A dealer in handling equipment for small factories and offices wants a mobile robot with a shelf rack, to carry parts and parcels between benches. Its customers have no automation staff. They already build shelving from a 28 mm pipe-and-clamp system and want to rebuild the robot's rack with the same parts. The dealer's technicians do the rest with hand tools, and must change the battery without unloading the rack.

The robot works among people on hard, dry indoor floors at 5 to 35 °C. It finds its own way, or follows floor tape where that is laid. It must see obstacles on all sides and show a light while it works. An emergency stop must stay within reach while it charges. It recharges at a dock on 100 V mains, with nobody plugging it in and no bare live contacts. The rack carries a sign, 245 × 60 mm.

| Need | Target or limit |
|---|---|
| Goods | 21 kg in all, even if all on the top level |
| Levels | three, each for a box 300 × 250 mm, 200 mm high |
| Speed | 1 m/s |
| Work on one charge | 8 h at 37 W average, from a 25.2 V pack |
| Recharge | within 4 h |
| Emergency stop, loaded, level floor | within 0.6 m from full speed |
| Parking, loaded, power off | holds on 5° |
| Door sills | 5 mm, at a crawl |
| Robot in plan | within 600 × 600 mm |
| Turning on the spot | within a 750 mm circle |
| Height | at most 1,250 mm |
| Robot with rack, unloaded, without dock | at most 35 kg |
| Sight | all round, at shin height |
| Volume | 300 a year |
| Works cost, with dock | €3,000, tooling paid off in the first year |

The designer's answer:

**What the load and the floor ask**

I allow 16 kg for the base, 1 kg for the charging receiver and 8.5 kg for the rack. With 21 kg of goods that makes 46.5 kg, or 456 N. Starting at 0.5 m/s² takes 46.5 × 0.5 = 23 N, and rolling about 9 N more. Holding on 5° takes 456 × sin 5° = 40 N. Sills and the height of the goods are the harder cases.

**Turning within 750 mm**

Two driven wheels steer by their difference in speed. With their axle at one end, four wheels would do. But the receiver's hood reaches 306 mm to the side and 145 mm forward of the middle. Turning about an axle 150 mm behind the middle, its corner would sweep 2 × √(306² + 295²) = 850 mm. With the axle in the middle it sweeps 675 mm, its corners being rounded. So the wheels stand at mid-length, 376 mm apart, with a castor near each corner.

**Six wheels on an uneven floor**

Rigid driven wheels would hang free over a hollow, so each sits on a milled aluminium arm that swings 8 mm up and down at the axle. The spring gives 95 N at 48 mm from the pivot, and the axle is at 98 mm: 47 N at the tyre. The drive's own 27 N or so brings this to about 73 N. The pair lifts 146 N, less than the empty robot's 250 N, so the castors stay loaded.

The arm trails from a pivot 50 mm high. Forward thrust therefore adds 50/98, about half of itself, to the tyre's load. A 50 mm castor needs 0.75 of its load to climb 5 mm. The front pair carries (456 − 146)/2 = 155 N, so the push is 116 N, or 58 N a wheel. The tyre then bears 73 + 30 = 103 N and needs a friction of 0.56, which rubber should give on a clean floor. Astern the effect reverses, so reverse is held to 0.3 m/s and sills are taken forward.

**A motor inside each wheel**

Only 65 mm lies between the chassis wall and the tyre. A geared motor with encoder and brake, some 150 mm long, would run on into the battery's room. A direct-drive hub motor needs no gearbox and is quiet. It gives 2.5 N m continuously and 6 N m at its peak. On a 75 mm radius the pair pushes 67 N, against 32 N for a loaded start, and 160 N at a crawl, against 116 N for the sill. At 127 rpm the robot does 1 m/s.

Stator and magnet ring are bought. The drum, its cover and the stator's carrier are turned from 6061, and the tyre is cured on the drum. Two 6002 bearings carry about 100 N, a small part of their rating. The steel axle stands still and is hollow, so the motor's leads leave through it without slip rings.

**Stopping without power**

A spring-applied 2 N m brake grips each hub when its current fails. The pair holds 4/0.075 = 53 N. One contact of the stop button feeds the brakes and the motor relay's coil. The other holds on a transistor in series with that relay, so either one cuts the drives.

**Seeing out from under the load**

A scanner on top of the rack would miss boxes on the floor; one on the front would miss the sides. I put it inside the base, looking out 241 mm above the floor through an open slot under the load deck. Four 12 mm steel pillars carry the deck across the slot, with their centres only 10 mm outside the chassis walls, so that the walls' 2 mm ledges bend little. Three range sensors look low ahead, and a camera in the recessed front panel looks down for tape.

The chassis is a 3 mm pan with two 2 mm walls, a bulkhead and an electronics shelf, all in 5052 sheet. Laser and brake need no tools of their own at 300 a year.

**A rack that the customer can rebuild**

Feet bolted straight to the deck would fix the posts for good. Instead, a frame of 30 mm slotted rail lies over the lid. The feet hold in its slots, and four bolts fix the frame to the deck through metal spacers, so the plastic lid is not squeezed.

The levels are 332 mm apart. From a clamp's top on one level to the lowest clamp above is 257 mm, so a 200 mm box goes in over the edge. All 21 kg at mid-span of one bearer gives 206 N × 330 mm / 4 = 17 N m. On a 28 × 1.7 mm pipe that is about 20 MPa.

**Charging alongside**

Sprung contacts are cheaper but bare. A wireless set sends 180 W across 10 mm. Seen from the front, the receiver hangs on the robot's right, so the robot can back in beside the dock at 0.3 m/s and leave forward. The stop button is on the left, clear of the dock. Slots let the receiver's height be matched to the dock's, and a ramp behind its head leads it past the dock's. The dock's floor plate takes four anchors.

**Covers for the first year's cost**

An injection tool for a 450 mm shell would cost tens of thousands of euros, over €100 a robot in the first year. Shell, top cover and lid are therefore vacuum formed in ABS and routed. Only smaller plastic pieces with bosses or deep hollows are injection moulded: panel, stop cup and wheel wells.

**Leads**

The motor leads hang in a slack loop between arm and wall. Leads from the shelf to the drivers, range sensors and stop button pass through grommets in the walls, and none rises into the scan. The motor drivers sit on the walls, which take their heat.

**Building and servicing**

Pan, castors, walls and shelf come first, then the finished wheel drives from the sides. Panel, battery, shell, scanner, top cover, deck and lid follow, and last the rails and rack. The battery comes out through a rear hatch with four screws and a strap. Four screws, reached through holes in the pan, free deck, lid and rack as one, once the charging lead is unplugged and its two ties are cut.

**Check against the brief**

- Goods: missed. 21 kg is carried, but with all of it on top, I estimate that the uphill castors lift at about 8°. A push of about (456 − 146) × 0.142/1.11 = 40 N at the top level begins to lift them on a flat floor. Heavy goods belong low. The castors must stand further out on a wider base; how far, within plan and circle, has to be worked out and tilt-tested.
- Boxes: met on all three levels. Between the clamps' screw ends, the 250 mm side has at least 285 mm and the 300 mm side, set lengthwise, 352 mm. The sign hangs on the front of the front bearer, as bearer and box would hide it further back. Its top is 3 mm below the bearer's, and its clips end below that too; 30 mm higher, it would stand in the way of a box on the top level. A box below still has 224 mm to go in.
- Speed: met, 1 m/s forward.
- Work: 25.2 V × 16 Ah = 403 Wh. With the usual fifth lost to ageing, 323 Wh remain, and 323/37 = 8.7 h, or 8.3 h with the second scanner's 2 W. Met by a new pack, at 403/37 = 10.9 h. For an aged one the margin is too thin to rest on an assumed loss: its capacity, at 5 °C too, and the 37 W are to be measured before release. 12 Ah would last 8.2 h when new, but only 6.5 h when aged. The 35 cells of 3.2 Ah lie two long, six across and three high in a case of 130 × 200 × 70 mm.
- Recharge: 16 Ah at 6 A takes 2.7 h plus the taper; to be tested, at 35 °C too. This takes 29.4 V × 6 A = 176 W, hence the 180 W set. A 120 W set gives 4 A, would take 4 h before the taper, and miss.
- Emergency stop: 56/(2 × 53) = 0.53 m for a robot at its 35 kg limit and its goods, which leaves the brakes 0.07 s to grip; to be tested. Reach is missed: the button is only 140 mm above the floor, so one must stoop. It must go to hand height on the left, on a mast of its own that stays on the deck when the rack is rebuilt, its lead rising in a pillar's shadow and unplugging with the deck. The mast's foot, which must bear a shove at that height, and the lead's way have to be worked out.
- Parking: met, 53 N against 40 N, or 48 N if the empty robot comes out at 35 kg.
- Sills: to be tested; forward only. A 35 kg robot needs 151 N of the 160 N, and a friction of 0.68.
- Plan: met, 532 × 495 mm. Circle: met, 675 mm. Height: met, 1,129 mm.
- Mass: met as drawn. The allowance is 25.5 kg; the detailed model is specified at 32.85 kg. That leaves about 2 kg for the changes to come; their masses must be added up, and the changed robot is to be weighed.
- Sight: missed. Pillars and hanging plates hide about 35° in narrow strips. A second scanner elsewhere under the deck must cover them, at some cost. Its place has to be worked out, since each scanner hides a strip from the other.
- Rack pipe, sign, 100 V mains, no bare contacts, battery change under load: met; the 130 × 70 mm pack passes a 146 × 112 mm opening. The light is met too, by a green band lit from below along both sides. Finding its way, following tape and work at 5 to 35 °C are to be tested.
- Cost: not costed. Formed covers, sheet parts and bought pipe clamps serve it, but parts, labour, dock and tooling must be priced against the €3,000 before release.

Three changes are not in the model that follows: castors, stop button and second scanner. I hold its release until they are, and until the pack's capacity, the average power and the cost are known.

design.py (build123d, millimetres) builds the pieces and their assembly, and ends with product, the parts list, where each made piece names the folder of its shop programs. Its other words: bodies: what moves as one, the first standing still; joins: how the copies of a body hold; joints: a tree, each at 0 in the pose drawn; stops: copies that meet at the end of a range; rolls: how it runs on the floor; springs: their two ends; order: each copy with the way it comes from, and how far; show: about six seconds of the product at work; along: threaded on before the wire is fixed; carries: the load of its use; yearly: how many are made in a year; spec: the ratings, loads, sizes and flows of such a product; drives: what moves each axis; tools: tool points with their payload; harnesses: wires and cables with their ends, holds and runs, cut to length. Part 1 of 4:

FILE: design.py
"""Indoor carrier robot with a three-tier pipe rack, at its wireless charging dock. It drives along y, panel toward -y."""
import functools
import math

from build123d import *


SIDES = (-1, 1)
CORNERS = [(a, b) for a in SIDES for b in SIDES]
ON = (Align.CENTER, Align.CENTER, Align.MIN)
UNDER = (Align.CENTER, Align.CENTER, Align.MAX)
UP, DOWN, FRONT, REAR = (0, 0, 1), (0, 0, -1), (0, -1, 0), (0, 1, 0)

# Fasteners, by thread size
CLEAR = {2.5: 2.9, 3: 3.4, 4: 4.5, 5: 5.5, 6: 6.6}
PITCH = {2.5: 0.45, 3: 0.5, 4: 0.7, 5: 0.8, 6: 1}
CLINCH = {4: (5.4, 7.9, 2), 5: (6.4, 8.7, 2), 6: (8.7, 11, 4)}  # shank, body, height
STANDOFF_D = {2.5: 4.2, 3: 4.2, 4: 7.1}
BUTTON_HEAD = {3: (5.7, 1.65, 2), 4: (7.6, 2.2, 2.5), 5: (9.5, 2.75, 3), 6: (10.5, 3.3, 4)}  # ISO 7380: head, height, key
CAP_HEAD = {2.5: (4.5, 2), 3: (5.5, 2.5), 5: (8.5, 4), 6: (10, 5)}  # ISO 4762: head, key
NUT = {4: (7, 3.2), 6: (10, 5.2)}  # ISO 4032: flats, height
PAN_HEAD = {2.2: (4.2, 1.8), 2.9: (5.5, 2.4), 4.2: (8, 3.5)}
GLUE_GAP = 0.06
LEAD_IN = 0.5
EDGE_BREAK = 0.3  # on cut edges that a hand meets; not drawn. Small pieces are tumbled, the pan and the dock's plates chamfered, the others brushed by hand

# Covers
BASE, CORNER_R, DRAFT = 450, 25, 1
SLOPE = math.tan(math.radians(DRAFT))
SHELL_LOW, SHELL_TOP, SHELL_WALL, SHELL_EDGE_R = 30, 211, 2.5, 6
SHELL_MOUTH, SHELL_MOUTH_R = 420, 12
DIP_HALF, DIP_R, DIP_SHOULDER_R = 132, 113, 25  # 45 degree flanks, a round bottom and round shoulders
RANGE_PITCH, RANGE_Z, RANGE_WINDOW = 162, 70, (15, 7)
SHELL_SCREW_D, SHELL_SCREW_Y, SHELL_SCREW_Z = 5, 180, 79
STOP_Y, STOP_Z, STOP_MOUTH, STOP_FLOOR, STOP_DEPTH, CUP_WALL, CUP_FLANGE = -157, 140, 68, 50, 36, 2, 84
HATCH_Z, HATCH_MOUTH, HATCH, HATCH_SCREWS, HATCH_STRIP = 125, (146, 112, 6), (184, 126, 2), (166, 90), (16, 110, 6)  # for battery, its plug and the main fuse
VENT, VENT_PITCH, VENT_COUNT, VENT_Z = (20, 3), 8, 15, 168  # for warm air and the buzzer
INLET_X, INLET_Z, INLET_D = -110, 180, 18  # charging lead
COVER, COVER_LOW, COVER_UNDER, COVER_WALL, COVER_EDGE_R = 438, SHELL_TOP + 0.8, 220, 2.8, 5.8
COVER_TOP = COVER_UNDER + COVER_WALL
COVER_SCREWS = [(a * 120, b * 130) for a, b in CORNERS]
BAND, BAND_WIDE, BAND_T, BAND_R = 426, 28, 5, 14
LIGHT_X, LIGHT_SLOT, LIGHT_PITCH, LIGHT_STRIP, LIGHT_PLUG_Y = 197, (110, 7), 122, (14, 370, 1.5), 120
LID_LOW, LID_TOP, LID_WALL, LID_EDGE_R = 256, 300, 3, 6
LID_SCREWS = [(a * 130, 0) for a in SIDES]
TREAD_PITCH, TREAD_COUNT, TREAD_MARK, TREAD_RISE = 24, (10, 13), (18, 6), 0.2

# Control panel
PANEL_Y, PANEL_LIP_Y, PANEL_HALF, PANEL_LIP_HALF = -196, -219, 96, 125
PANEL_LOW, PANEL_TOP, PANEL_WALL, PANEL_FALL, PANEL_R = 116, 228, 2.5, 1, 3
BUTTON_X, BUTTON_Z, BUTTON_HOLE = 60, 206, 22.2
WINDOW_Z, WINDOW = 201, (56, 16, 2.5)
DISPLAY_SCREW_X, DISPLAY_BOSS = 35, 5
LENS_Y, LENS_Z, LENS_HOLE = -200, 152, 28
CAMERA_TILT, CAMERA_LENGTH, CAMERA_SCREW_X = 20, 40, 9
PANEL_BOSSES = [(a * 75, z) for a in SIDES for z in (134, 170)]

# Chassis
SHEET = 2
PAN_Z, PAN_T, PAN_HALF, PAN_END, PAN_LIP_Z, PAN_LIP_HALF = 70, 3, 216, 209, 47, 180
PAN_TOP = PAN_Z + PAN_T
WHEEL_BAY_X, WHEEL_BAY_Y, ARM_BAY_X, ARM_BAY_Y = 157, 80, 108, (-73, 42)
BUMPER, BUMPER_Z, TONGUE_HALF, TONGUE_LOW = (240, 12.7, 12.7), 40, 124, 33  # a knock on the shell goes into a tongue of the pan, under the range board
WALL_X, WALL_HALF, WALL_TOP, WALL_FOOT_X, WALL_LEDGE_X = 100, 180, 208, 78, 134
WALL_OUT = WALL_X + SHEET
WALL_SCREWS = [(a * 87, y) for a in SIDES for y in (-150, -50, 50, 150)]
GROMMET_D, GROMMET_Z, GROMMET_YS = 25, 180, (-125, 36)
BULKHEAD_Y, BULKHEAD_LOW, BULKHEAD_TOP, BULKHEAD_EAR, BULKHEAD_EAR_TOP = -184, 80, 180, 24, 124
BULKHEAD_SCREWS = [(-169, 90), (-169, 114)]
SHELF_TOP, SHELF_HALF, SHELF_LIP_Z, SHELF_NOTCH = 150, 176, 128, (50, 22)
SHELF_SCREWS = [(y, 136) for y in (-167, -85, 40, 167)]
BRIDGE_WIDE, BRIDGE_LIP, BRIDGE_LIP_HALF = 84, 14, 96
LIDAR_Y, LIDAR_D, LIDAR_HOLE, LIDAR_HOLES = -70, 76, 80, (56, 40)
BRIDGE_SCREWS = [(a * 120, LIDAR_Y + b * 26) for a, b in CORNERS]
PILLAR_D, PILLAR_HOLE, PILLAR_THREAD = 12, 14, 14
PILLARS = [(a * 112, b * 164) for a, b in CORNERS]  # close to the walls' bends, which carry the payload; the rear screws pass behind the drivers
DECK, DECK_Z, DECK_T = 424, 289, 4
DECK_TOP = DECK_Z + DECK_T
BRACKET_WIDE, BRACKET_HEEL, BRACKET_TOP, BRACKET_SCREW_X, BRACKET_PITCH = 28, 197, 88, 205, 14
BATTERY, BATTERY_Y, BATTERY_PAD = (130, 200, 70), 50, (20, 140, 2.5)
HANDLE, HANDLE_BAR, HANDLE_Z = (80, 40, 12), 8, 118
BATTERY_END = BATTERY_Y + BATTERY[1] / 2
TRAY_HALF, TRAY_TOP, TRAY_TAIL, STRAP_Z, STRAP = BATTERY[0] / 2 + BATTERY_PAD[2] + 0.4, 114, 12, 96, (20, 1.5)  # the pack slides between the pads; the strap holds it
TRAY_STUDS = [(a * 45, BATTERY_Y + b * 80) for a, b in CORNERS]
CAMERA_FOOT_Y, CAMERA_FOOT_X = -139, 9
CASTOR_AT, CASTOR_HOLES, CASTOR_D, CASTOR_WIDE, CASTOR_TRAIL = (165, 168), 48, 50, 20, 23
CASTOR_BOLTS = [(a * CASTOR_AT[0] + c * CASTOR_HOLES / 2, b * CASTOR_AT[1] + d * CASTOR_HOLES / 2) for a, b in CORNERS for c, d in CORNERS]
TIE_SLOT, TIE_BRIDGE = (6, 2.5), 7  # a pair of slots for a cable tie
SHELF_TIES = [(a * 84, y) for a in SIDES for y in (-92, -10, 70)]
MOTOR_TIE, FRONT_TIE, LOOP_TIE, LEDGE_TIE, STOP_TIE = (52, 104), (-150, 115), (-76, 186), (123, 66), (123, -16)

# Boards
PCB, BOARD_POST, DRIVER_POST, RANGE_POST = 1.6, 8, 6, 6
BOARD_Z = SHELF_TOP - SHEET + BOARD_POST
POWER_BOARD, POWER_Y = (130, 90), 120
CONTROL_BOARD, CONTROL_Y = (110, 70), -5
DRIVER_BOARD, DRIVER_Y, DRIVER_Z, THERMAL_PAD = (100, 80), 110, 154, (70, 20, DRIVER_POST - SHEET)
RANGE_BOARD, RANGE_BOARD_Z, RANGE_POST_Z, RANGE_POSTS = (344, 36), 67, 55, (-150, -50, 50, 150)
BOARD_MARGIN, RANGE_PLUG_X = 5, 118
COMPUTER, COMPUTER_AT, COMPUTER_HOLES = (85, 56), (-25, -94), [(x, b * 24.5) for x in (-39, 19) for b in SIDES]  # M2.5 at 58 x 49

# Hub motor: z runs outward along the axle from the tyre's middle
TRACK, WHEEL_D, TYRE_WIDE, TYRE_GROOVES = 376, 150, 42, (-10, 0, 10)
AXLE_Z = WHEEL_D / 2
DRUM_D, DRUM_MOUTH, DRUM_FLOOR_D, DRUM_FLOOR = 134, 121, 112, 17.5
BEAD_D, BEAD_WIDE = 137, 8  # keys the tyre, which is vulcanised on the drum
HUB_BOSS_D, HUB_BOSS_END, HUB_COVER_END, HUB_RELIEF_D, HUB_RELIEF, HUB_PLAY = 44, 25, -27, 26, 0.6, 0.15
NECK_FLATS, NECK_D, NECK_BORE, NECK_END = 22, 25, 17, -35  # the cover's hexagon, which drives the brake disc
HUB_SCREW_R, HUB_SCREWS, HUB_THREAD, HUB_COVER_T, HUB_SPIGOT = 63.75, 6, 9, 3, 2.5
BEARING_BORE, BEARING_D, BEARING_WIDE, BEARING_SPLIT, BEARING_ZS = 15, 32, 9, 20.4, (-24, 13)  # 6002-2RS C3
BEARING_SEAT, JOURNAL = BEARING_D - 0.02, BEARING_BORE - 0.015  # N7 and g6: the turning outer rings are pressed, the standing inner rings slide
WAVE_WASHER, WAVE_WASHER_HIGH = (15.2, 20, 0.25), 1  # 1.7 free: it preloads the pair with 35 N
ROTOR_D, ROTOR_BORE, ROTOR_Z = 120, 108, (-8, 12)
STATOR_D, STATOR_BORE, STATOR_Z, WINDING = 107, 60, (-6, 10), 5
CARRIER_BORE, CARRIER_RIM_BORE, CARRIER_LIP_D, CARRIER_Z = 18, 46, 64, (2, 12)
AXLE_START, AXLE_COLLAR_D, AXLE_FLATS, AXLE_BORE, AXLE_BORE_DEEP, AXLE_PRESS = -63, 20, 13, 9, 64, 0.05
MANDREL_THREAD = 12  # M6 in the axle's outer end, for the 15 mm mandrel that leads the magnets over the stator
AXLE_PORT, AXLE_PORT_Z, AXLE_BORE_TIP, LEAD_BUSH = (13, 7), -6.5, 1.6, (4.5, 6)
RING_D, RING_BORE, READER_R, READER_SCREW_R, READER_SCREW_ANGLE, READER_THREAD = 45, 38, 23, 26.5, 22, 7
BRAKE_D, BRAKE_T, BRAKE_BORE, BRAKE_COIL_T, BRAKE_DISC, BRAKE_SCREW_R = 71, 16, 30, 9.5, (56, 12, 14), 32.5  # disc: diameter, from z, to z

# Suspension: a low trailing arm, so that driving presses the tyre down by half its thrust and braking cannot jack the chassis up
ARM_T = 18
ARM_X = TRACK / 2 + AXLE_START + ARM_T / 2
PIVOT_Y, PIVOT_Z, EYE_R, BUSH_D, BUSH_LENGTH, ARM_SWING = -98, 50, 11, 12, 9, 4.6
ARM_TOP, ARM_LOW, ARM_HALF, ARM_CROWN, TAIL_Y, TAIL_Z = 113.5, 53, 36, 20, 66, (96, 106)
BELLY_Z, BELLY_HALF = 69, 24
CLAMP_T, CLAMP_HALF, CLAMP_SCREW_Y, CLAMP_THREAD, GUIDE_THREAD = 6, 20, 13, 13, 14
PIN_D, PIN_PLAY, PIN_LENGTH, CLIP_GROOVE = 10, 0.04, 49, (8, 1.1)
CLEVIS_WIDE, CLEVIS_LONG, CLEVIS_GAP, CLEVIS_THROAT, CLEVIS_SCREW = 42, 36, 20.3, 14, (15.5, 12)
DOWEL_D, DOWEL_LENGTH, DOWEL_HOLE = 4, 10, 9
DOWEL_SEAT, DOWEL_SLOT = DOWEL_D + 0.02, 6  # a clevis's dowels slip into the pan: the inner one into a hole, the outer one into a slot that points at it
BUFFER_Y, BUFFER = 56, (20, 10)  # the droop stop; the bump stop hangs over the axle
SPRING_Y, SPRING_Z, SPRING_SEAT = -50, 88, 11
SPRING_D, SPRING_WIRE, SPRING_COILS, SPRING_FITTED, SPRING_FREE = 16, 2, 10, 44, 60  # 5.9 N/mm, 95 N as fitted: 73 N on the tyre with the drive's weight, and still 62 N in an 8 mm hollow
PERCH_Z, PERCH, PERCH_LENGTH, PERCH_SCREW_RISE = SPRING_Z + SPRING_FITTED, (45, 40, 6), 74, 27
WELL_X, WELL_R, WELL_CENTRE_Z, WELL_WIDE, WELL_WALL, WELL_SCREW_Y, WELL_EAR, WELL_NOTCH = 186, 82, 83, 64, 2, 93, (24, 102), (84, 124)
SHUT_OFF_SLOPE = math.tan(math.radians(5))  # of the notch's flanks, where core and cavity shut on each other

# Adapter plates and rail frame
PLATE_IN, PLATE_OUT, PLATE_R = 162, 234, 12
SIDE_PLATE_Y, SIDE_PLATE_LOW, SIDE_PLATE_R, SIDE_PLATE_SLOT = (-225, 210), 172, 40, (187, -216, 36, 4)
REAR_PLATE_X, REAR_PLATE_LOW = (-222, 160), 190
SCAN_Z, SCAN_HIGH, SIDE_WINDOW, SIDE_WINDOW_PITCH, REAR_WINDOWS = 241, 20, 120, 130, ((-200, -151), (-139, 124))  # the lidar looks through both plates
PACKER_X, PACKER_Y = (-202, -150), (-208, 160)
RAIL, RAIL_LENGTH, SIDE_RAIL_X = 30, 400, 157
RAIL_SLOT, RAIL_LIP, RAIL_CHAMBER, RAIL_CORE, RAIL_BORE = 8.2, 2.1, 16.5, 12, 6.8  # 30 x 30 profile, slot 8
RAIL_LOW = LID_TOP + SHEET
RAIL_Z, RAIL_TOP = RAIL_LOW + RAIL / 2, RAIL_LOW + RAIL
ANGLE_T, ANGLE_LENGTH, ANGLE_SCREW_YS = 3, 340, (-145, 0, 145)
DECK_BOLT_X, DECK_BOLT_Y = 188, 80
DECK_BOLTS = [(a * DECK_BOLT_X, b * DECK_BOLT_Y) for a, b in CORNERS]
REAR_BOLTS = [(a * 66, 172) for a in SIDES]
SPACERS = DECK_BOLTS + REAR_BOLTS + [(a * 176, b * 195) for a, b in CORNERS]
SPACER_D, SPACER_NECK_D, SPACER_NECK, SPACER_HOLE = 20, 12, LID_WALL + 0.3, 13  # the bolts clamp metal, not the lid
GUSSET, GUSSET_WIDE, GUSSET_T, GUSSET_HOLE = 30, 22, 3, 19

# Rack
PIPE_D, PIPE_WALL, POST_X, POST_Y = 28, 1.7, 165, 195  # the pipe system's aluminium pipe
POSTS = [(a * POST_X, b * POST_Y) for a, b in CORNERS]
TIER_FIRST, TIER_PITCH = 446, 332
TIERS = [TIER_FIRST + k * TIER_PITCH for k in range(3)]
FOOT_PLATE, FOOT_BOLT_X, SOCKET_D, SOCKET_WALL, SOCKET_HIGH, SOCKET_SCREW_Z = (68, 34, 3), 25, 32, 1.6, 53, 14
POST_LOW, POST_PILOT = RAIL_TOP + FOOT_PLATE[2], 3.4
JOINT_WALL, JOINT_BAND, JOINT_BAND_R, JOINT_REACH, JOINT_GAP = 2.3, 32, 16.5, 68, 2.5
JOINT_BOLT, JOINT_SEAT, JOINT_DIMPLES, PIPE_SETBACK = 28, 11, (46, 53, 60), 42
POST_TOP = TIERS[-1] + JOINT_BAND / 2
BEARER_Y, BEARER_DROP, BEARER_LENGTH = 80, 43, 364
CROSS_WIDE, CROSS_GAP, CROSS_SEAT, CROSS_BOLT_DROP, JAW_LENGTH, JAW_GAP, JAW_RIB = 22, 4, 12.5, 20.5, 34, 5, (1, 4)
CAP_D, CAP_T, CAP_PLUG = 30, 2.5, 12
SIGN, SIGN_Z, SIGN_CLIP_X = (245, 60, 2), 1048, 90
CLIP_WALL, CLIP_WIDE, CLIP_MOUTH = 2.8, 20, 28.2

# Charging set and dock
HEAD, HEAD_Y, HEAD_Z, HEAD_GAP = (160, 100, 53), -50, 148, 10
HEAD_HOLES = [(a * 60, b * 15) for a, b in CORNERS]
HOOD_Z, HOOD_OUT, HOOD_LENGTH, HOOD_LOW = 228, 306, 290, 120
HOOD_SCREWS = [(a * 130, 211) for a in SIDES]
GUARD_Y, GUARD_FLAT, GUARD_TOE = 36, 12, 16  # a ramp behind the head, which leads it past the dock's
CHARGER, CHARGER_AT, CHARGER_PORT_RISE, CHARGER_HOLES = (64, 140, 36), (128, 144), 58, [(a * 20, b * 76) for a, b in CORNERS]  # under the scan, beside the hatch
LEAD_TIE, INLET_TIES = (180, 202), [(-50, 206), (20, 206)]
DOCK_X = PLATE_OUT + SHEET + 2 * HEAD[2] + HEAD_GAP
DOCK_T, DOCK_LENGTH, DOCK_HIGH, DOCK_WIDE, DOCK_R, DOCK_BAR = 3, 500, 346, 305, 30, 15
DOCK_BACK = DOCK_X + DOCK_T
GRIP_Y, GRIP_Z, GRIP = 185, 314, (82, 28)
DOCK_SLOT_YS, DOCK_SLOT_Z, DOCK_SLOT = (-100, -56), 267, (126, 5.5)
UPRIGHT_SCREW_YS = (-200, -100, 0, 100, 200)
FLOOR_SCREW_XS, SPINE_SCREW_YS = (427, 537, 647), (-150, -50, 50, 150)
DOCK_BAR_Y = DOCK_LENGTH / 2 - 10
ANCHORS = [(x, b * 205) for x in FLOOR_SCREW_XS[::2] for b in SIDES]  # for 6 mm floor anchors
UNIT, UNIT_AT, UNIT_PLUG_X, UNIT_PLUG_ZS = (190, 270, 78), (506, -28), 570, (78, 42)
UNIT_HOLES = [(a * 75, b * 110) for a, b in CORNERS]
PLUG_LENGTH, PLUG_THREAD, FERRITE, FERRITE_AT = 50, (22, 8), (36, 26), (578, -266)


def at(x, y, z, way=UP, along=None):
    """A place whose z axis points along way."""
    return Plane((x, y, z), x_dir=along or ((0, 1, 0) if abs(way[0]) > 0.5 else (1, 0, 0)), z_dir=way).location


def on_shell(way, along, z, depth=0):
    """A place on the shell's leaning wall that looks toward way, depth below its outer face."""
    out, lean = BASE / 2 - (z - SHELL_LOW) * SLOPE, math.radians(DRAFT)
    x, y = (way[0] * out, along) if way[0] else (along, way[1] * out)
    return at(x, y, z, (way[0] * math.cos(lean), way[1] * math.cos(lean), math.sin(lean))) * Pos(0, 0, -depth)


def outline(points, plane=Plane.XY, radii=None):
    """A polygon; radii rounds its corners, by their numbers."""
    with BuildSketch(plane) as sketch:
        with BuildLine():
            Polyline(*points, close=True)
        make_face()
        for k, radius in (radii or {}).items():
            fillet(sketch.vertices().sort_by_distance((*points[k], 0))[0], radius)
    return sketch.sketch


def folded(points, t, plane):
    """The section of a bent sheet: one face runs through points, the metal lies to its left, bends have radius t."""
    ways = [(Vector(b) - Vector(a)).normalized() for a, b in zip(points, points[1:])]
    lefts = [Vector(-w.Y, w.X) for w in (ways[0], *ways, ways[-1])]
    far = [Vector(p) + (a + b) * (t / (1 + a.dot(b))) for p, a, b in zip(points, lefts, lefts[1:])]
    radii = {}
    for k in range(1, len(points) - 1):
        radii[k], radii[2 * len(points) - 1 - k] = (2 * t, t) if ways[k - 1].cross(ways[k]).Z > 0 else (t, 2 * t)
    return outline([*points, *[(p.X, p.Y) for p in far[::-1]]], plane, radii)


def half_section(points):
    """The half section of a turned piece through (radius, z); a third number chamfers that corner."""
    corners = []
    for before, p, after in zip([points[-1], *points], points, [*points[1:], points[0]]):
        here = Vector(p[:2])
        corners += [here + (Vector(q[:2]) - here).normalized() * p[2] for q in (before, after)] if len(p) > 2 else [here]
    return outline([(p.X, p.Y) for p in corners], Plane.XZ)


def tie_slots(plane, places, turn=0):
    """Slot pairs for cable ties, for a bundle that runs along the sketch's x, turned by turn."""
    with BuildSketch(plane) as slots:
        with Locations(*[Location(p, turn) for p in places]):
            with GridLocations(0, TIE_BRIDGE, 1, 2):
                SlotOverall(*TIE_SLOT)
    return slots.sketch


@functools.cache
def tub(wide, corner, low, top, edge, wall=0, below=0):
    """A drafted block with a round top edge; with wall, the room inside a formed cover, carried on below its rim."""
    with BuildPart() as block:
        inset = wall - below * SLOPE
        with BuildSketch(Plane.XY.offset(low - below)):
            RectangleRounded(wide - 2 * inset, wide - 2 * inset, corner - inset)
        extrude(amount=top - wall - low + below)
        draft([f for f in block.faces() if abs(f.normal_at().Z) < 0.5], Plane.XY.offset(low - below), DRAFT)
        fillet(block.edges().group_by(Axis.Z)[-1], edge - wall)
    return block.part


SHELL_FORM = (BASE, CORNER_R, SHELL_LOW, SHELL_TOP, SHELL_EDGE_R)
COVER_FORM = (COVER, CORNER_R - (BASE - COVER) / 2, COVER_LOW, COVER_TOP, COVER_EDGE_R)
LID_FORM = (BASE, CORNER_R, LID_LOW, LID_TOP, LID_EDGE_R)
CAMERA_PLACE = Pos(0, LENS_Y, LENS_Z) * Rot(90 + CAMERA_TILT, 0, 0) * Pos(0, 0, -CAMERA_LENGTH)


def board_holes(size):
    return [(a * (size[0] / 2 - BOARD_MARGIN), b * (size[1] / 2 - BOARD_MARGIN)) for a, b in CORNERS]


# ---------------------------------------------------------------- covers

def dip_outline():
    half = [(DIP_HALF, SHELL_TOP), (DIP_HALF + 20, SHELL_TOP + 1), (DIP_HALF + 20, SHELL_TOP + 10)]
    return outline([(0, SHELL_TOP - DIP_HALF), *half, *[(-x, z) for x, z in half[::-1]]], Plane.XZ.offset(SHELL_MOUTH / 2 - 1), {0: DIP_R, 1: DIP_SHOULDER_R, 6: DIP_SHOULDER_R})


def scoop_outline(z):
    """What the top cover and the light band leave free for the panel."""
    back, side, knee = PANEL_Y + PANEL_WALL + 0.5, PANEL_LIP_HALF + 2.5, PANEL_LIP_Y + 2.5
    half = [(side, -BASE / 2 - 10), (side, knee), (PANEL_HALF + 2, back)]
    return outline([*half, *[(-x, y) for x, y in half[::-1]]], Plane.XY.offset(z), {1: 3.5, 2: 3.5, 3: 3.5, 4: 3.5})


def make_shell():
    with BuildPart() as shell:
        add(tub(*SHELL_FORM))
        add(tub(*SHELL_FORM, SHELL_WALL, 1), mode=Mode.SUBTRACT)
        with BuildSketch(Plane.XY.offset(SHELL_TOP)):
            RectangleRounded(SHELL_MOUTH, SHELL_MOUTH, SHELL_MOUTH_R)
        extrude(amount=-2 * SHELL_WALL, mode=Mode.SUBTRACT)
        extrude(dip_outline(), 30, dir=(0, -1, -SLOPE), mode=Mode.SUBTRACT)
        with BuildSketch(Plane.XZ):  # range sensor windows
            with Locations(*[(k * RANGE_PITCH, RANGE_Z) for k in (-1, 0, 1)]):
                SlotOverall(*RANGE_WINDOW)
        extrude(amount=BASE, mode=Mode.SUBTRACT)
        with BuildSketch(Plane.YZ):  # stop button
            with Locations((STOP_Y, STOP_Z)):
                Circle(STOP_MOUTH / 2)
        extrude(amount=-BASE, mode=Mode.SUBTRACT)
        with Locations(*[at(a * BASE / 2, b * SHELL_SCREW_Y, SHELL_SCREW_Z, (a, 0, 0)) for a, b in CORNERS]):
            Hole(SHELL_SCREW_D / 2, 10)
        with BuildSketch(Plane.XZ):  # battery hatch and charging lead
            with Locations((0, HATCH_Z)):
                RectangleRounded(*HATCH_MOUTH)
                with GridLocations(*HATCH_SCREWS, 2, 2):
                    Circle(CLEAR[4] / 2)
            with Locations((INLET_X, INLET_Z)):
                Circle(INLET_D / 2)
        extrude(amount=-BASE, mode=Mode.SUBTRACT)
    return shell.part


def make_top_cover():
    with BuildPart() as cover:
        add(tub(*COVER_FORM))
        add(tub(*COVER_FORM, COVER_WALL, 1), mode=Mode.SUBTRACT)
        extrude(scoop_outline(SHELL_TOP), 20, both=True, mode=Mode.SUBTRACT)
        with BuildSketch(Plane.XY.offset(COVER_TOP)):
            with Locations((0, LIDAR_Y)):
                Circle(LIDAR_HOLE / 2)
            with Locations(*PILLARS):
                Circle(PILLAR_HOLE / 2)
            with Locations(*COVER_SCREWS):
                Circle(CLEAR[4] / 2)
            with GridLocations(2 * LIGHT_X, LIGHT_PITCH, 2, 3):
                SlotOverall(*LIGHT_SLOT, rotation=90)
        extrude(amount=-2 * COVER_WALL, mode=Mode.SUBTRACT)
    return cover.part


def make_light_band():
    """One half of the green band, about its middle plane: turned over, it is the other half."""
    with BuildPart() as band:
        with BuildSketch():
            RectangleRounded(BAND, BAND, BAND_R)
            RectangleRounded(BAND - 2 * BAND_WIDE, BAND - 2 * BAND_WIDE, 6, mode=Mode.SUBTRACT)
            with Locations((0.5, 0)):
                Rectangle(BASE, BASE, align=(Align.MAX, Align.CENTER), mode=Mode.SUBTRACT)
            Rectangle(2 * PANEL_HALF, BASE, align=(Align.CENTER, Align.MAX), mode=Mode.SUBTRACT)
        extrude(amount=BAND_T / 2, both=True)
        extrude(scoop_outline(0), BAND_T, both=True, mode=Mode.SUBTRACT)
    return band.part


def tread_marks(z):
    """The lid's raised diamond tread."""
    long, wide = TREAD_MARK
    with BuildSketch(Plane.XY.offset(z)) as marks:
        with Locations(*[Location(((i - (TREAD_COUNT[0] - 1) / 2) * TREAD_PITCH, (k - (TREAD_COUNT[1] - 1) / 2) * TREAD_PITCH), 45 + 90 * (i + k))
                         for i in range(TREAD_COUNT[0]) for k in range(TREAD_COUNT[1])]):
            Polygon((long / 2, 0), (0, wide / 2), (-long / 2, 0), (0, -wide / 2), align=None)
    return marks.sketch


def make_lid():
    with BuildPart() as lid:
        add(tub(*LID_FORM))
        add(tub(*LID_FORM, LID_WALL, 1), mode=Mode.SUBTRACT)
        with Locations(*[(x, y, LID_TOP) for x, y in SPACERS]):
            Hole(SPACER_HOLE / 2)
        with Locations(*[(x, y, LID_TOP) for x, y in LID_SCREWS]):
            Hole(CLEAR[4] / 2)
        extrude(tread_marks(LID_TOP), TREAD_RISE, dir=UP)
    return lid.part


def panel_floor_plane(rise):
    """The scoop's floor falls toward the front, which is its draft."""
    return Plane((0, PANEL_LIP_Y, PANEL_LOW + rise), (1, 0, 0), (0, -PANEL_FALL, PANEL_Y - PANEL_LIP_Y))


def scoop_room(top, wall=0):
    """The hollow of the scoop, with round corners; with wall, the solid that its back encloses."""
    flank = Vector(PANEL_LIP_HALF - PANEL_HALF, PANEL_LIP_Y - PANEL_Y)
    knee = Vector(PANEL_HALF + wall * math.tan(math.atan2(-flank.Y, flank.X) / 2), PANEL_Y + wall)
    half = [(p.X, p.Y) for p in (knee + 2 * flank, knee)]
    with BuildPart() as room:
        extrude(outline([*half, *[(-x, y) for x, y in half[::-1]]]), top, dir=UP)
        split(bisect_by=panel_floor_plane(PANEL_WALL - wall), keep=Keep.TOP)
        fillet(room.edges() - room.edges().group_by(Axis.Y)[0] - room.edges().group_by(Axis.Z)[-1], PANEL_R + wall)
        split(bisect_by=Plane.ZX.offset(PANEL_LIP_Y), keep=Keep.TOP)
    return room.part


def make_panel():
    back = PANEL_Y + PANEL_WALL
    half = [(PANEL_LIP_HALF + 2, PANEL_LIP_Y), (PANEL_LIP_HALF + 0.5, back + 1)]
    with BuildPart() as panel:
        add(scoop_room(PANEL_TOP, PANEL_WALL))
        extrude(outline([*half, *[(-x, y) for x, y in half[::-1]]]), PANEL_TOP, dir=UP, mode=Mode.INTERSECT)  # a drafted land at each lip
        add(scoop_room(PANEL_TOP + 1), mode=Mode.SUBTRACT)
        for places, high, d, pilot in ((PANEL_BOSSES, BULKHEAD_Y - back, 6, 2.4), ([(a * DISPLAY_SCREW_X, WINDOW_Z) for a in SIDES], DISPLAY_BOSS, 4.8, 1.8)):
            with Locations(*[at(x, back, z, REAR) for x, z in places]):  # screw bosses
                Cone(d / 2 + high * SLOPE, d / 2, high, align=ON)
                Cylinder(pilot / 2, high, align=ON, mode=Mode.SUBTRACT)
        with BuildSketch(Plane.XZ.offset(-PANEL_Y)):
            with Locations(*[(a * BUTTON_X, BUTTON_Z) for a in SIDES]):
                Circle(BUTTON_HOLE / 2)
            with Locations((0, WINDOW_Z)):
                RectangleRounded(*WINDOW[:2], 2)
            with Locations((0, LENS_Z + 2)):
                Circle(LENS_HOLE / 2)
        extrude(amount=-PANEL_WALL, mode=Mode.SUBTRACT)
    return panel.part


def make_window():
    with BuildPart() as window:
        with BuildSketch():
            RectangleRounded(WINDOW[0] - 0.4, WINDOW[1] - 0.4, 1.8)
        extrude(amount=WINDOW[2])
    return window.part


def make_stop_cup():
    """Its flange is cemented to the inside of the shell at z = 0; the floor takes a 22 mm stop button."""
    mouth, floor = STOP_MOUTH / 2, STOP_FLOOR / 2
    with BuildPart() as cup:
        revolve(outline([(CUP_FLANGE / 2, 0), (mouth - 1, 0), (floor, -STOP_DEPTH), (11.15, -STOP_DEPTH), (11.15, -STOP_DEPTH - CUP_WALL), (floor + 1.6, -STOP_DEPTH - CUP_WALL),
                         (mouth + 0.6, -CUP_WALL), (CUP_FLANGE / 2, -CUP_WALL)], Plane.XZ, {1: 2, 2: 3, 5: 5, 6: 1}), Axis.Z)
    return cup.part


def make_hatch():
    with BuildPart() as hatch:
        with BuildSketch():
            RectangleRounded(*HATCH[:2], 8)
            with GridLocations(*HATCH_SCREWS, 2, 2):
                Circle(CLEAR[4] / 2, mode=Mode.SUBTRACT)
            with Locations((0, HATCH_Z - VENT_Z)):
                with GridLocations(VENT_PITCH, 0, VENT_COUNT, 1):
                    SlotOverall(*VENT, rotation=90, mode=Mode.SUBTRACT)
        extrude(amount=HATCH[2])
    return hatch.part


def make_hatch_strip():
    with BuildPart() as strip:
        with BuildSketch():
            RectangleRounded(*HATCH_STRIP[:2], 3)
            with GridLocations(0, HATCH_SCREWS[1], 1, 2):
                Circle(2.5, mode=Mode.SUBTRACT)  # for M4 heat-set inserts
        extrude(amount=-HATCH_STRIP[2])
    return strip.part


# ---------------------------------------------------------------- adapter and rails

def hanging_plate(low, plane):
    return folded([(PLATE_OUT, low), (PLATE_OUT, RAIL_LOW), (PLATE_IN, RAIL_LOW)], SHEET, plane)


def make_side_plate():
    with BuildPart() as plate:
        extrude(hanging_plate(SIDE_PLATE_LOW, Plane.XZ.offset(-SIDE_PLATE_Y[0])), SIDE_PLATE_Y[1] - SIDE_PLATE_Y[0], dir=REAR)
        fillet(plate.edges().filter_by(Axis.X).group_by(Axis.Z)[0], SIDE_PLATE_R)
        fillet(plate.edges().filter_by(Axis.Z).group_by(Axis.X)[0], PLATE_R)
        with BuildSketch(Plane.XY.offset(LID_TOP)):
            with Locations(*DECK_BOLTS[2:]):
                Circle(CLEAR[6] / 2)
            with Locations(SIDE_PLATE_SLOT[:2]):
                SlotOverall(*SIDE_PLATE_SLOT[2:])
        extrude(amount=SHEET, mode=Mode.SUBTRACT)
        with BuildSketch(Plane.YZ.offset(PLATE_OUT)):
            with Locations(*HOOD_SCREWS):
                Circle(CLINCH[5][0] / 2)
            with Locations((0, SCAN_Z)):
                with GridLocations(SIDE_WINDOW_PITCH, 0, 3, 1):
                    RectangleRounded(SIDE_WINDOW, SCAN_HIGH, 4)
        extrude(amount=-SHEET, mode=Mode.SUBTRACT)
        extrude(tie_slots(Plane.YZ.offset(PLATE_OUT), [LEAD_TIE]), SHEET, both=True, mode=Mode.SUBTRACT)
    return plate.part


def make_rear_plate():
    (left, right), face = REAR_PLATE_X, Plane.XZ.offset(-PLATE_OUT)
    tab, low = CHARGER_AT[0] - CHARGER[0] / 2, CHARGER_AT[1] - CHARGER[1] / 2 - 14
    with BuildPart() as plate:
        extrude(hanging_plate(SCAN_Z, Plane.YZ.offset(left)), right - left, dir=(1, 0, 0))
        fillet(plate.edges().filter_by(Axis.Z).group_by(Axis.Y)[0], PLATE_R)
        extrude(outline([(left, REAR_PLATE_LOW), (tab, REAR_PLATE_LOW), (tab, low), (right, low), (right, SCAN_Z), (left, SCAN_Z)], face, {0: PLATE_R, 1: 4, 2: 4, 3: 4}), SHEET, dir=FRONT)
        with BuildSketch(face):  # its webs stand in the pillars' shadows
            for start, stop in REAR_WINDOWS:
                with Locations(((start + stop) / 2, SCAN_Z)):
                    RectangleRounded(stop - start, SCAN_HIGH, 4)
        extrude(amount=SHEET, mode=Mode.SUBTRACT)
        with Locations(*[(x, y, RAIL_LOW) for x, y in REAR_BOLTS]):
            Hole(CLEAR[6] / 2)
        with Locations(*[at(CHARGER_AT[0] + x, PLATE_OUT, CHARGER_AT[1] + z, REAR) for x, z in CHARGER_HOLES]):
            Hole(CLINCH[4][0] / 2, SHEET)
        extrude(tie_slots(face, INLET_TIES), SHEET, mode=Mode.SUBTRACT)
    return plate.part


def make_packer():
    with BuildPart() as packer:
        with BuildSketch(Plane.XY.offset(LID_TOP)):
            with Locations((PACKER_X[0], PACKER_Y[0])):
                RectangleRounded(PACKER_X[1] - PACKER_X[0], PACKER_Y[1] - PACKER_Y[0], PLATE_R, align=(Align.MIN, Align.MIN))
            with Locations(*DECK_BOLTS[:2]):
                Circle(CLEAR[6] / 2, mode=Mode.SUBTRACT)
        extrude(amount=SHEET)
    return packer.part


def make_spacer():
    shoulder, top = LID_TOP - SPACER_NECK - DECK_TOP, LID_TOP - DECK_TOP
    with BuildPart() as spacer:
        revolve(half_section([(CLEAR[6] / 2, 0), (SPACER_D / 2, 0), (SPACER_D / 2, shoulder, 0.3), (SPACER_NECK_D / 2, shoulder), (SPACER_NECK_D / 2, top, LEAD_IN), (CLEAR[6] / 2, top)]), Axis.Z)
    return spacer.part


def rail_section():
    lip, chamber, floor = RAIL / 2 - RAIL_LIP, RAIL_CHAMBER / 2, RAIL_CORE / 2
    half = [(chamber - 4, floor), (chamber, floor + 4), (chamber, lip), (RAIL_SLOT / 2, lip), (RAIL_SLOT / 2, RAIL)]
    with BuildSketch() as section:
        RectangleRounded(RAIL, RAIL, 2)
        with PolarLocations(0, 4):
            Polygon(*half, *[(-x, y) for x, y in half[::-1]], align=None, mode=Mode.SUBTRACT)
        Circle(RAIL_BORE / 2, mode=Mode.SUBTRACT)
        with GridLocations(23.2, 23.2, 2, 2):
            Circle(1.6, mode=Mode.SUBTRACT)
    return section.sketch


def make_cross_rail():
    with BuildPart() as rail:
        extrude(rail_section(), RAIL_LENGTH / 2, both=True)
    return rail.part


def make_side_rail():
    with BuildPart() as rail:
        extrude(rail_section(), POST_Y - RAIL / 2, both=True)
    return rail.part


def angle_section(wide, high, t):
    return outline([(0, 0), (wide, 0), (wide, t), (t, t), (t, high), (0, high)], Plane.XZ)


def make_rail_angle():
    with BuildPart() as angle:
        extrude(angle_section(RAIL, RAIL, ANGLE_T), ANGLE_LENGTH / 2, both=True)
        with Locations(*[(DECK_BOLT_X - SIDE_RAIL_X - RAIL / 2, b * DECK_BOLT_Y, ANGLE_T) for b in SIDES], *[at(ANGLE_T, y, RAIL / 2, (1, 0, 0)) for y in ANGLE_SCREW_YS]):
            Hole(CLEAR[6] / 2, ANGLE_T)
    return angle.part


# ---------------------------------------------------------------- rack

def make_foot_plate():
    with BuildPart() as plate:
        with BuildSketch():
            RectangleRounded(*FOOT_PLATE[:2], 3)
            with GridLocations(FOOT_BOLT_X, 0, 3, 1):  # the middle hole drains the socket
                Circle(CLEAR[6] / 2, mode=Mode.SUBTRACT)
        extrude(amount=FOOT_PLATE[2])
    return plate.part


def make_foot_socket():
    """TIG welded on its plate."""
    with BuildPart() as socket:
        with BuildSketch():
            Circle(SOCKET_D / 2)
            Circle(SOCKET_D / 2 - SOCKET_WALL, mode=Mode.SUBTRACT)
        extrude(amount=SOCKET_HIGH)
        with Locations(at(-SOCKET_D / 2, 0, SOCKET_SCREW_Z, (-1, 0, 0))):
            Hole(CLEAR[4] / 2, 5)
    return socket.part


def pipe_section():
    with BuildSketch() as section:
        Circle(PIPE_D / 2)
        Circle(PIPE_D / 2 - PIPE_WALL, mode=Mode.SUBTRACT)
    return section.sketch


def make_post():
    with BuildPart() as post:
        extrude(pipe_section(), POST_TOP - POST_LOW)
        with Locations(at(-PIPE_D / 2, 0, SOCKET_SCREW_Z, (-1, 0, 0))):
            Hole(POST_PILOT / 2, 5)  # pilot of the 4.2 locking screw
    return post.part


def make_cross_pipe():
    with BuildPart() as pipe:
        extrude(pipe_section(), POST_X - PIPE_SETBACK, both=True)
    return pipe.part


def make_side_pipe():
    with BuildPart() as pipe:
        extrude(pipe_section(), POST_Y - PIPE_SETBACK, both=True)
    return pipe.part


def make_bearer():
    with BuildPart() as pipe:
        extrude(pipe_section(), BEARER_LENGTH / 2, both=True)
    return pipe.part


def make_sign():
    with BuildPart() as sign:
        with BuildSketch():
            RectangleRounded(*SIGN[:2], 2)
        extrude(amount=SIGN[2])
    return sign.part


def make_sign_clip():
    """A saddle, bonded to sign and bearer so that the sign cannot swing."""
    out = PIPE_D / 2 + CLIP_WALL
    with BuildPart() as clip:
        with BuildSketch():
            Circle(out)
            with Locations((0, -out)):
                Rectangle(20, 2)
            Circle((PIPE_D + GLUE_GAP) / 2, mode=Mode.SUBTRACT)
            Polygon((-CLIP_MOUTH / 2, 0), (CLIP_MOUTH / 2, 0), (CLIP_MOUTH / 2, 5), (out, 10), (out, out), (-out, out), (-out, 10), (-CLIP_MOUTH / 2, 5), align=None, mode=Mode.SUBTRACT)
            with Locations((0, -10)):  # it ends below the bearer's top, where boxes stand
                Rectangle(20, 30, align=(Align.MAX, Align.MIN), mode=Mode.SUBTRACT)
        extrude(amount=CLIP_WIDE / 2, both=True)
    return clip.part


# ---------------------------------------------------------------- charging bracket and dock

def make_receiver_bracket():
    face, rear, knee = PLATE_OUT + SHEET + HEAD[2], HOOD_LENGTH / 2, HOOD_LOW + 3 * SHEET
    with BuildPart() as bracket:
        extrude(folded([(HOOD_OUT, HOOD_Z), (PLATE_OUT, HOOD_Z), (PLATE_OUT, knee)], SHEET, Plane.XZ), rear, both=True)
        fillet(bracket.edges().filter_by(Axis.X).group_by(Axis.Z)[0].sort_by(Axis.Y)[0], PLATE_R)
        fillet(bracket.edges().filter_by(Axis.Z).group_by(Axis.X)[-1], 4)
        extrude(folded([(PLATE_OUT, knee), (PLATE_OUT, HOOD_LOW), (PLATE_OUT + 3 * SHEET, HOOD_LOW)], SHEET, Plane.XZ.offset(-rear)), rear - GUARD_Y, dir=FRONT)  # guard
        extrude(outline([(PLATE_OUT + 3 * SHEET, GUARD_Y), (face, GUARD_Y), (face, GUARD_Y + GUARD_FLAT), (PLATE_OUT + GUARD_TOE, rear), (PLATE_OUT + 3 * SHEET, rear)],
                        Plane.XY.offset(HOOD_LOW), {1: 3, 2: 20, 3: 4}), SHEET, dir=UP)
        with BuildSketch(Plane.YZ.offset(PLATE_OUT)):
            with Locations(*HOOD_SCREWS):
                SlotOverall(15, CLEAR[5], rotation=90)  # sets the head's height
            with Locations(*[(HEAD_Y + y, HEAD_Z + z) for y, z in HEAD_HOLES]):
                Circle(CLEAR[5] / 2)
        extrude(amount=SHEET, mode=Mode.SUBTRACT)
    return bracket.part


def make_dock_upright():
    with BuildPart() as upright:
        extrude(outline([(-DOCK_LENGTH / 2, 0), (DOCK_LENGTH / 2, 0), (DOCK_LENGTH / 2, DOCK_HIGH), (-DOCK_LENGTH / 2, DOCK_HIGH)], radii={0: 3, 1: 3, 2: DOCK_R, 3: DOCK_R}), DOCK_T, dir=UP)
        with BuildSketch():
            with Locations(*[(b * GRIP_Y, GRIP_Z) for b in SIDES]):
                SlotOverall(*GRIP)
            with Locations(*[(y, DOCK_SLOT_Z) for y in DOCK_SLOT_YS]):
                SlotOverall(*DOCK_SLOT, rotation=90)
            with Locations(*[(y, DOCK_BAR / 2) for y in UPRIGHT_SCREW_YS], *[(HEAD_Y + y, HEAD_Z + z) for y, z in HEAD_HOLES]):
                Circle(CLEAR[5] / 2)
        extrude(amount=DOCK_T, mode=Mode.SUBTRACT)
    return upright.part


FLOOR_SCREWS = [(x, b * DOCK_BAR_Y) for b in SIDES for x in FLOOR_SCREW_XS] + [(DOCK_BACK + DOCK_BAR / 2, y) for y in SPINE_SCREW_YS]


def make_dock_floor():
    with BuildPart() as floor:
        with BuildSketch():
            with Locations((DOCK_BACK + DOCK_WIDE / 2, 0)):
                RectangleRounded(DOCK_WIDE, DOCK_LENGTH, 3)
            with Locations(*FLOOR_SCREWS, *[(UNIT_AT[0] + x, UNIT_AT[1] + y) for x, y in UNIT_HOLES]):
                Circle(CLEAR[5] / 2, mode=Mode.SUBTRACT)
            with Locations(*ANCHORS):
                Circle(CLEAR[6] / 2, mode=Mode.SUBTRACT)
        extrude(amount=DOCK_T)
    return floor.part


def make_dock_spine():
    with BuildPart() as spine:
        Box(DOCK_BAR, 2 * DOCK_BAR_Y + DOCK_BAR, DOCK_BAR)
        with Locations(*[at(0, y, 0, (-1, 0, 0)) for y in UPRIGHT_SCREW_YS], *[(0, y, 0) for y in SPINE_SCREW_YS]):
            Hole(2.5)  # M5
    return spine.part


def make_dock_bar():
    with BuildPart() as bar:
        with Locations((DOCK_BACK + DOCK_BAR, 0, 0)):
            Box(DOCK_WIDE - DOCK_BAR, DOCK_BAR, DOCK_BAR, align=(Align.MIN, Align.CENTER, Align.CENTER))
        with Locations(*[(x, 0, 0) for x in FLOOR_SCREW_XS]):
            Hole(2.5)  # M5
    return bar.part


# ---------------------------------------------------------------- chassis

BRACKET_SCREWS = [(a * BRACKET_SCREW_X, b * SHELL_SCREW_Y + c * BRACKET_PITCH / 2) for a, b in CORNERS for c in SIDES]
CLEVIS_SCREWS = [(a * ARM_X + c * CLEVIS_SCREW[0], PIVOT_Y + d * CLEVIS_SCREW[1]) for a in SIDES for c, d in CORNERS]
DOWELS = [(a * ARM_X + c * CLEVIS_SCREW[0], PIVOT_Y) for a, c in CORNERS]
INNER_DOWELS, OUTER_DOWELS = DOWELS[1:3], DOWELS[::3]
WELL_SCREWS = [(a * WELL_X, b * WELL_SCREW_Y) for a, b in CORNERS]
PERCH_SCREWS = [(y, PERCH_Z + PERCH_SCREW_RISE) for y in (SPRING_Y, 0)]
DRIVER_POSTS = [(DRIVER_Y + y, DRIVER_Z + z) for y, z in board_holes(DRIVER_BOARD)]
BOARD_POSTS = [(x, y + middle) for size, middle in ((POWER_BOARD, POWER_Y), (CONTROL_BOARD, CONTROL_Y)) for x, y in board_holes(size)]
COMPUTER_POSTS = [(COMPUTER_AT[0] + x, COMPUTER_AT[1] + y) for x, y in COMPUTER_HOLES]


def pan_sheet():
    with BuildPart() as pan:
        extrude(folded([(PAN_END, PAN_LIP_Z), (PAN_END, PAN_TOP), (-PAN_END, PAN_TOP), (-PAN_END, PAN_LIP_Z)], PAN_T, Plane.YZ), PAN_LIP_HALF, both=True)
        fillet(pan.edges().filter_by(Axis.Y).group_by(Axis.Z)[0], 4)
        with BuildSketch(Plane.XY.offset(PAN_Z)):
            RectangleRounded(2 * PAN_HALF, 2 * (PAN_END - 2 * PAN_T - 1), 10)
        extrude(amount=PAN_T)
        extrude(outline([(-TONGUE_HALF, PAN_LIP_Z), (-TONGUE_HALF, TONGUE_LOW), (TONGUE_HALF, TONGUE_LOW), (TONGUE_HALF, PAN_LIP_Z)], Plane.XZ.offset(PAN_END), {1: 3, 2: 3}), PAN_T, dir=REAR)
        for a in SIDES:  # bays of wheel and arm
            bay = [(BASE, -WHEEL_BAY_Y), (WHEEL_BAY_X, -WHEEL_BAY_Y), (WHEEL_BAY_X, ARM_BAY_Y[0]), (ARM_BAY_X, ARM_BAY_Y[0]), (ARM_BAY_X, ARM_BAY_Y[1]), (WHEEL_BAY_X, ARM_BAY_Y[1]),
                   (WHEEL_BAY_X, WHEEL_BAY_Y), (BASE, WHEEL_BAY_Y)]
            extrude(outline([(a * x, y) for x, y in bay], Plane.XY.offset(PAN_Z), {1: 3, 2: 3, 3: 8, 4: 8, 5: 4, 6: 4}), PAN_T, dir=UP, mode=Mode.SUBTRACT)
        with BuildSketch(Plane.XY.offset(PAN_Z)):
            with Locations(*CASTOR_BOLTS, *[(a * ARM_X, BUFFER_Y) for a in SIDES]):
                Circle(CLINCH[6][0] / 2)
            with Locations(*BRACKET_SCREWS, *WELL_SCREWS):
                Circle(CLINCH[4][0] / 2)
            with Locations(*CLEVIS_SCREWS):
                Circle(CLINCH[5][0] / 2)
            with Locations(*WALL_SCREWS):
                Circle(CLEAR[5] / 2)
            with Locations(*TRAY_STUDS):
                Circle(CLEAR[4] / 2)
            with Locations(*PILLARS):  # a long key undoes four screws, and deck, lid and rack lift off as one
                Circle(PILLAR_D / 2)
        extrude(amount=PAN_T, mode=Mode.SUBTRACT)
        with Locations(*[at(x, -PAN_END, RANGE_POST_Z, FRONT) for x in RANGE_POSTS]):
            Hole(STANDOFF_D[3] / 2, PAN_T)
    return pan.part


def make_pan():
    with BuildPart() as pan:
        add(pan_sheet())
        with BuildSketch(Plane.XY.offset(PAN_Z)):  # they set the wheels parallel
            with Locations(*INNER_DOWELS):
                Circle(DOWEL_SEAT / 2)
            with Locations(*OUTER_DOWELS):
                SlotOverall(DOWEL_SLOT, DOWEL_SEAT)
        extrude(amount=PAN_T, mode=Mode.SUBTRACT)
    return pan.part

def make_right_wall():
    with BuildPart() as wall:
        extrude(folded([(WALL_FOOT_X, PAN_TOP), (WALL_OUT, PAN_TOP), (WALL_OUT, WALL_TOP - SHEET), (WALL_LEDGE_X, WALL_TOP - SHEET)], SHEET, Plane.XZ), WALL_HALF, both=True)
        tips = wall.edges().filter_by(Axis.Z).group_by(Axis.X)
        fillet(tips[0] + tips[-1], 4)
        with BuildSketch(Plane.XY.offset(PAN_TOP)):
            with Locations(*WALL_SCREWS[4:]):
                Circle(CLINCH[5][0] / 2)
        extrude(amount=SHEET, mode=Mode.SUBTRACT)
        with BuildSketch(Plane.XY.offset(WALL_TOP)):
            with Locations(*PILLARS[2:]):
                Circle(CLEAR[6] / 2)
            with Locations(*COVER_SCREWS[2:]):
                Circle(STANDOFF_D[4] / 2)
            with Locations(*BRIDGE_SCREWS[2:]):
                Circle(CLINCH[4][0] / 2)
        extrude(amount=-SHEET, mode=Mode.SUBTRACT)
        with BuildSketch(Plane.YZ.offset(WALL_X)):
            with Locations(*[(y, GROMMET_Z) for y in GROMMET_YS]):
                Circle(GROMMET_D / 2)
            with Locations(*SHELF_SCREWS, *BULKHEAD_SCREWS):
                Circle(CLEAR[4] / 2)
            with Locations(*PERCH_SCREWS):
                Circle(CLINCH[5][0] / 2)
            with Locations(*DRIVER_POSTS):
                Circle(STANDOFF_D[3] / 2)
        extrude(amount=SHEET, mode=Mode.SUBTRACT)
        extrude(tie_slots(Plane.YZ.offset(WALL_X), [MOTOR_TIE, LOOP_TIE]), SHEET, mode=Mode.SUBTRACT)
        extrude(tie_slots(Plane.YZ.offset(WALL_X), [FRONT_TIE], 90), SHEET, mode=Mode.SUBTRACT)
        extrude(tie_slots(Plane.XY.offset(WALL_TOP), [LEDGE_TIE, STOP_TIE], 90), -SHEET, mode=Mode.SUBTRACT)
    return wall.part


def make_left_wall():
    with BuildPart() as wall:
        add(make_right_wall())
        mirror(about=Plane.YZ, mode=Mode.REPLACE)
    return wall.part


def make_bulkhead():
    """Braces the walls and carries the panel."""
    ear, web = BULKHEAD_Y + BULKHEAD_EAR, WALL_X - 2 * SHEET - 2
    with BuildPart() as bulkhead:
        extrude(folded([(-WALL_X, ear), (-WALL_X, BULKHEAD_Y), (WALL_X, BULKHEAD_Y), (WALL_X, ear)], SHEET, Plane.XY.offset(BULKHEAD_LOW)), BULKHEAD_EAR_TOP - BULKHEAD_LOW, dir=UP)
        fillet(bulkhead.edges().filter_by(Axis.X).group_by(Axis.Y)[-1], 3)
        half = [(web, BULKHEAD_EAR_TOP), (web, BULKHEAD_TOP), (24, BULKHEAD_TOP), (24, LENS_Z - 16)]  # notched for the camera
        extrude(outline([*half, *[(-x, z) for x, z in half[::-1]]], Plane.XZ.offset(-BULKHEAD_Y), dict.fromkeys(range(1, 7), 5)), SHEET, dir=REAR)
        with Locations(*[at(x, BULKHEAD_Y, z, FRONT) for x, z in PANEL_BOSSES]):
            Hole(CLEAR[3] / 2, SHEET)
        with Locations(*[at(0, y, z, (1, 0, 0)) for y, z in BULKHEAD_SCREWS]):
            Hole(CLINCH[4][0] / 2)
    return bulkhead.part


def make_shelf():
    with BuildPart() as shelf:
        extrude(folded([(WALL_X, SHELF_LIP_Z), (WALL_X, SHELF_TOP), (-WALL_X, SHELF_TOP), (-WALL_X, SHELF_LIP_Z)], SHEET, Plane.XZ), SHELF_HALF, both=True)
        fillet(shelf.edges().filter_by(Axis.X).group_by(Axis.Z)[0], 3)
        with BuildSketch(Plane.XY.offset(SHELF_TOP)):
            with Locations(*BOARD_POSTS, *COMPUTER_POSTS):
                Circle(STANDOFF_D[3] / 2)
            with Locations(*[(a * CAMERA_FOOT_X, CAMERA_FOOT_Y) for a in SIDES]):
                Circle(CLINCH[4][0] / 2)
            with Locations((0, -SHELF_HALF)):
                RectangleRounded(SHELF_NOTCH[0], 2 * SHELF_NOTCH[1], 5)
        extrude(amount=-SHEET, mode=Mode.SUBTRACT)
        extrude(tie_slots(Plane.XY.offset(SHELF_TOP), SHELF_TIES, 90), -SHEET, mode=Mode.SUBTRACT)
        with Locations(*[at(0, y, z, (1, 0, 0)) for y, z in SHELF_SCREWS]):
            Hole(CLINCH[4][0] / 2)
    return shelf.part


def make_lidar_bridge():
    top, edge = WALL_TOP + SHEET, BRIDGE_WIDE / 2
    with BuildPart() as bridge:
        extrude(folded([(LIDAR_Y + edge, top - BRIDGE_LIP), (LIDAR_Y + edge, top), (LIDAR_Y - edge, top), (LIDAR_Y - edge, top - BRIDGE_LIP)], SHEET, Plane.YZ), BRIDGE_LIP_HALF, both=True)
        with BuildSketch(Plane.XY.offset(WALL_TOP)):
            with Locations((0, LIDAR_Y)):
                RectangleRounded(2 * WALL_LEDGE_X, BRIDGE_WIDE - 4 * SHEET - 4, 4)
        extrude(amount=SHEET)
        with BuildSketch(Plane.XY.offset(WALL_TOP)):
            with Locations(*BRIDGE_SCREWS):
                Circle(CLEAR[4] / 2)
            with Locations((0, LIDAR_Y)):
                with GridLocations(*LIDAR_HOLES, 2, 2):
                    Circle(CLEAR[3] / 2)
                with Locations((20, 0)):
                    Circle(11)  # for the lidar's plug
        extrude(amount=SHEET, mode=Mode.SUBTRACT)
    return bridge.part


def make_battery_tray():
    out, front, tail = TRAY_HALF + SHEET, BATTERY_END - BATTERY[1] - SHEET, BATTERY_END + TRAY_TAIL
    with BuildPart() as tray:
        extrude(folded([(-out, TRAY_TOP), (-out, PAN_TOP), (out, PAN_TOP), (out, TRAY_TOP)], SHEET, Plane.XZ.offset(-tail)), tail - front - 3 * SHEET, dir=FRONT)
        fillet(tray.edges().filter_by(Axis.X).group_by(Axis.Z)[-1], 3)
        extrude(folded([(front, STRAP_Z), (front, PAN_TOP), (BATTERY_Y, PAN_TOP)], SHEET, Plane.YZ), TRAY_HALF - 10, both=True)  # front stop
        with Locations(*[(x, y, PAN_TOP) for x, y in TRAY_STUDS]):
            Hole(2)
        with BuildSketch(Plane.YZ):
            with Locations((BATTERY_END + STRAP[1] / 2, STRAP_Z)):
                Rectangle(STRAP[1] + 0.5, STRAP[0] + 0.5)
        extrude(amount=out, both=True, mode=Mode.SUBTRACT)
    return tray.part


def make_battery_pad():
    with BuildPart() as pad:
        with BuildSketch():
            RectangleRounded(*BATTERY_PAD[:2], 5)
        extrude(amount=BATTERY_PAD[2])
    return pad.part


def make_camera_bracket():
    middle, lean = CAMERA_PLACE.position, math.radians(CAMERA_TILT)
    knee = (middle.Y + (middle.Z - SHELF_TOP) * math.tan(lean), SHELF_TOP)
    with BuildPart() as bracket:
        extrude(folded([(middle.Y - 12 * math.sin(lean), middle.Z + 12 * math.cos(lean)), knee, (CAMERA_FOOT_Y + 8, SHELF_TOP)], SHEET, Plane.YZ), 17, both=True)
        with Locations(*[(a * CAMERA_FOOT_X, CAMERA_FOOT_Y, SHELF_TOP) for a in SIDES]):
            Hole(CLEAR[4] / 2, 3)
        with Locations(*[CAMERA_PLACE * Pos(a * CAMERA_SCREW_X, 0, 0) for a in SIDES]):
            Hole(CLEAR[3] / 2, 3)
    return bracket.part


def make_shell_bracket():
    """Its leg leans with the shell's wall."""
    seat, low = on_shell((1, 0), 0, SHELL_SCREW_Z, SHELL_WALL), PAN_Z - SHEET
    face = [(seat.position.X - (z - seat.position.Z) * SLOPE, z) for z in (low, BRACKET_TOP)]
    with BuildPart() as bracket:
        extrude(folded([(BRACKET_HEEL, low), *face], SHEET, Plane.XZ), BRACKET_WIDE / 2, both=True)
        with Locations(*[(BRACKET_SCREW_X, c * BRACKET_PITCH / 2, PAN_Z) for c in SIDES]):
            Hole(CLEAR[4] / 2, 3)
        with Locations(seat):
            Hole(CLINCH[4][0] / 2, 3)
    return bracket.part


def make_pillar():
    length = DECK_Z - WALL_TOP
    with BuildPart() as pillar:
        Cylinder(PILLAR_D / 2, length, align=ON)
        chamfer(pillar.edges().filter_by(GeomType.CIRCLE), LEAD_IN)
        with Locations(at(0, 0, 0, DOWN), at(0, 0, length)):
            Hole(3, PILLAR_THREAD)  # M6
    return pillar.part


def make_deck():
    with BuildPart() as deck:
        with BuildSketch():
            RectangleRounded(DECK, DECK, 15)
            with GridLocations(100, 140, 2, 2):
                RectangleRounded(70, 110, 15, mode=Mode.SUBTRACT)
            with Locations(*PILLARS):
                Circle(CLEAR[6] / 2, mode=Mode.SUBTRACT)
            with Locations(*DECK_BOLTS, *REAR_BOLTS):
                Circle(CLINCH[6][0] / 2, mode=Mode.SUBTRACT)
            with Locations(*LID_SCREWS):
                Circle(STANDOFF_D[4] / 2, mode=Mode.SUBTRACT)
        extrude(amount=DECK_T)
    return deck.part


def bare_board(size, holes):
    with BuildPart() as board:
        with BuildSketch():
            Rectangle(*size)
            with Locations(*holes):
                Circle(1.6, mode=Mode.SUBTRACT)
        extrude(amount=PCB)
    return board.part


RANGE_HOLES = [(x, RANGE_POST_Z - RANGE_BOARD_Z) for x in RANGE_POSTS]


def make_power_board():
    return bare_board(POWER_BOARD, board_holes(POWER_BOARD))


def make_control_board():
    return bare_board(CONTROL_BOARD, board_holes(CONTROL_BOARD))


def make_driver_board():
    return bare_board(DRIVER_BOARD, board_holes(DRIVER_BOARD))


def make_range_board():
    return bare_board(RANGE_BOARD, RANGE_HOLES)
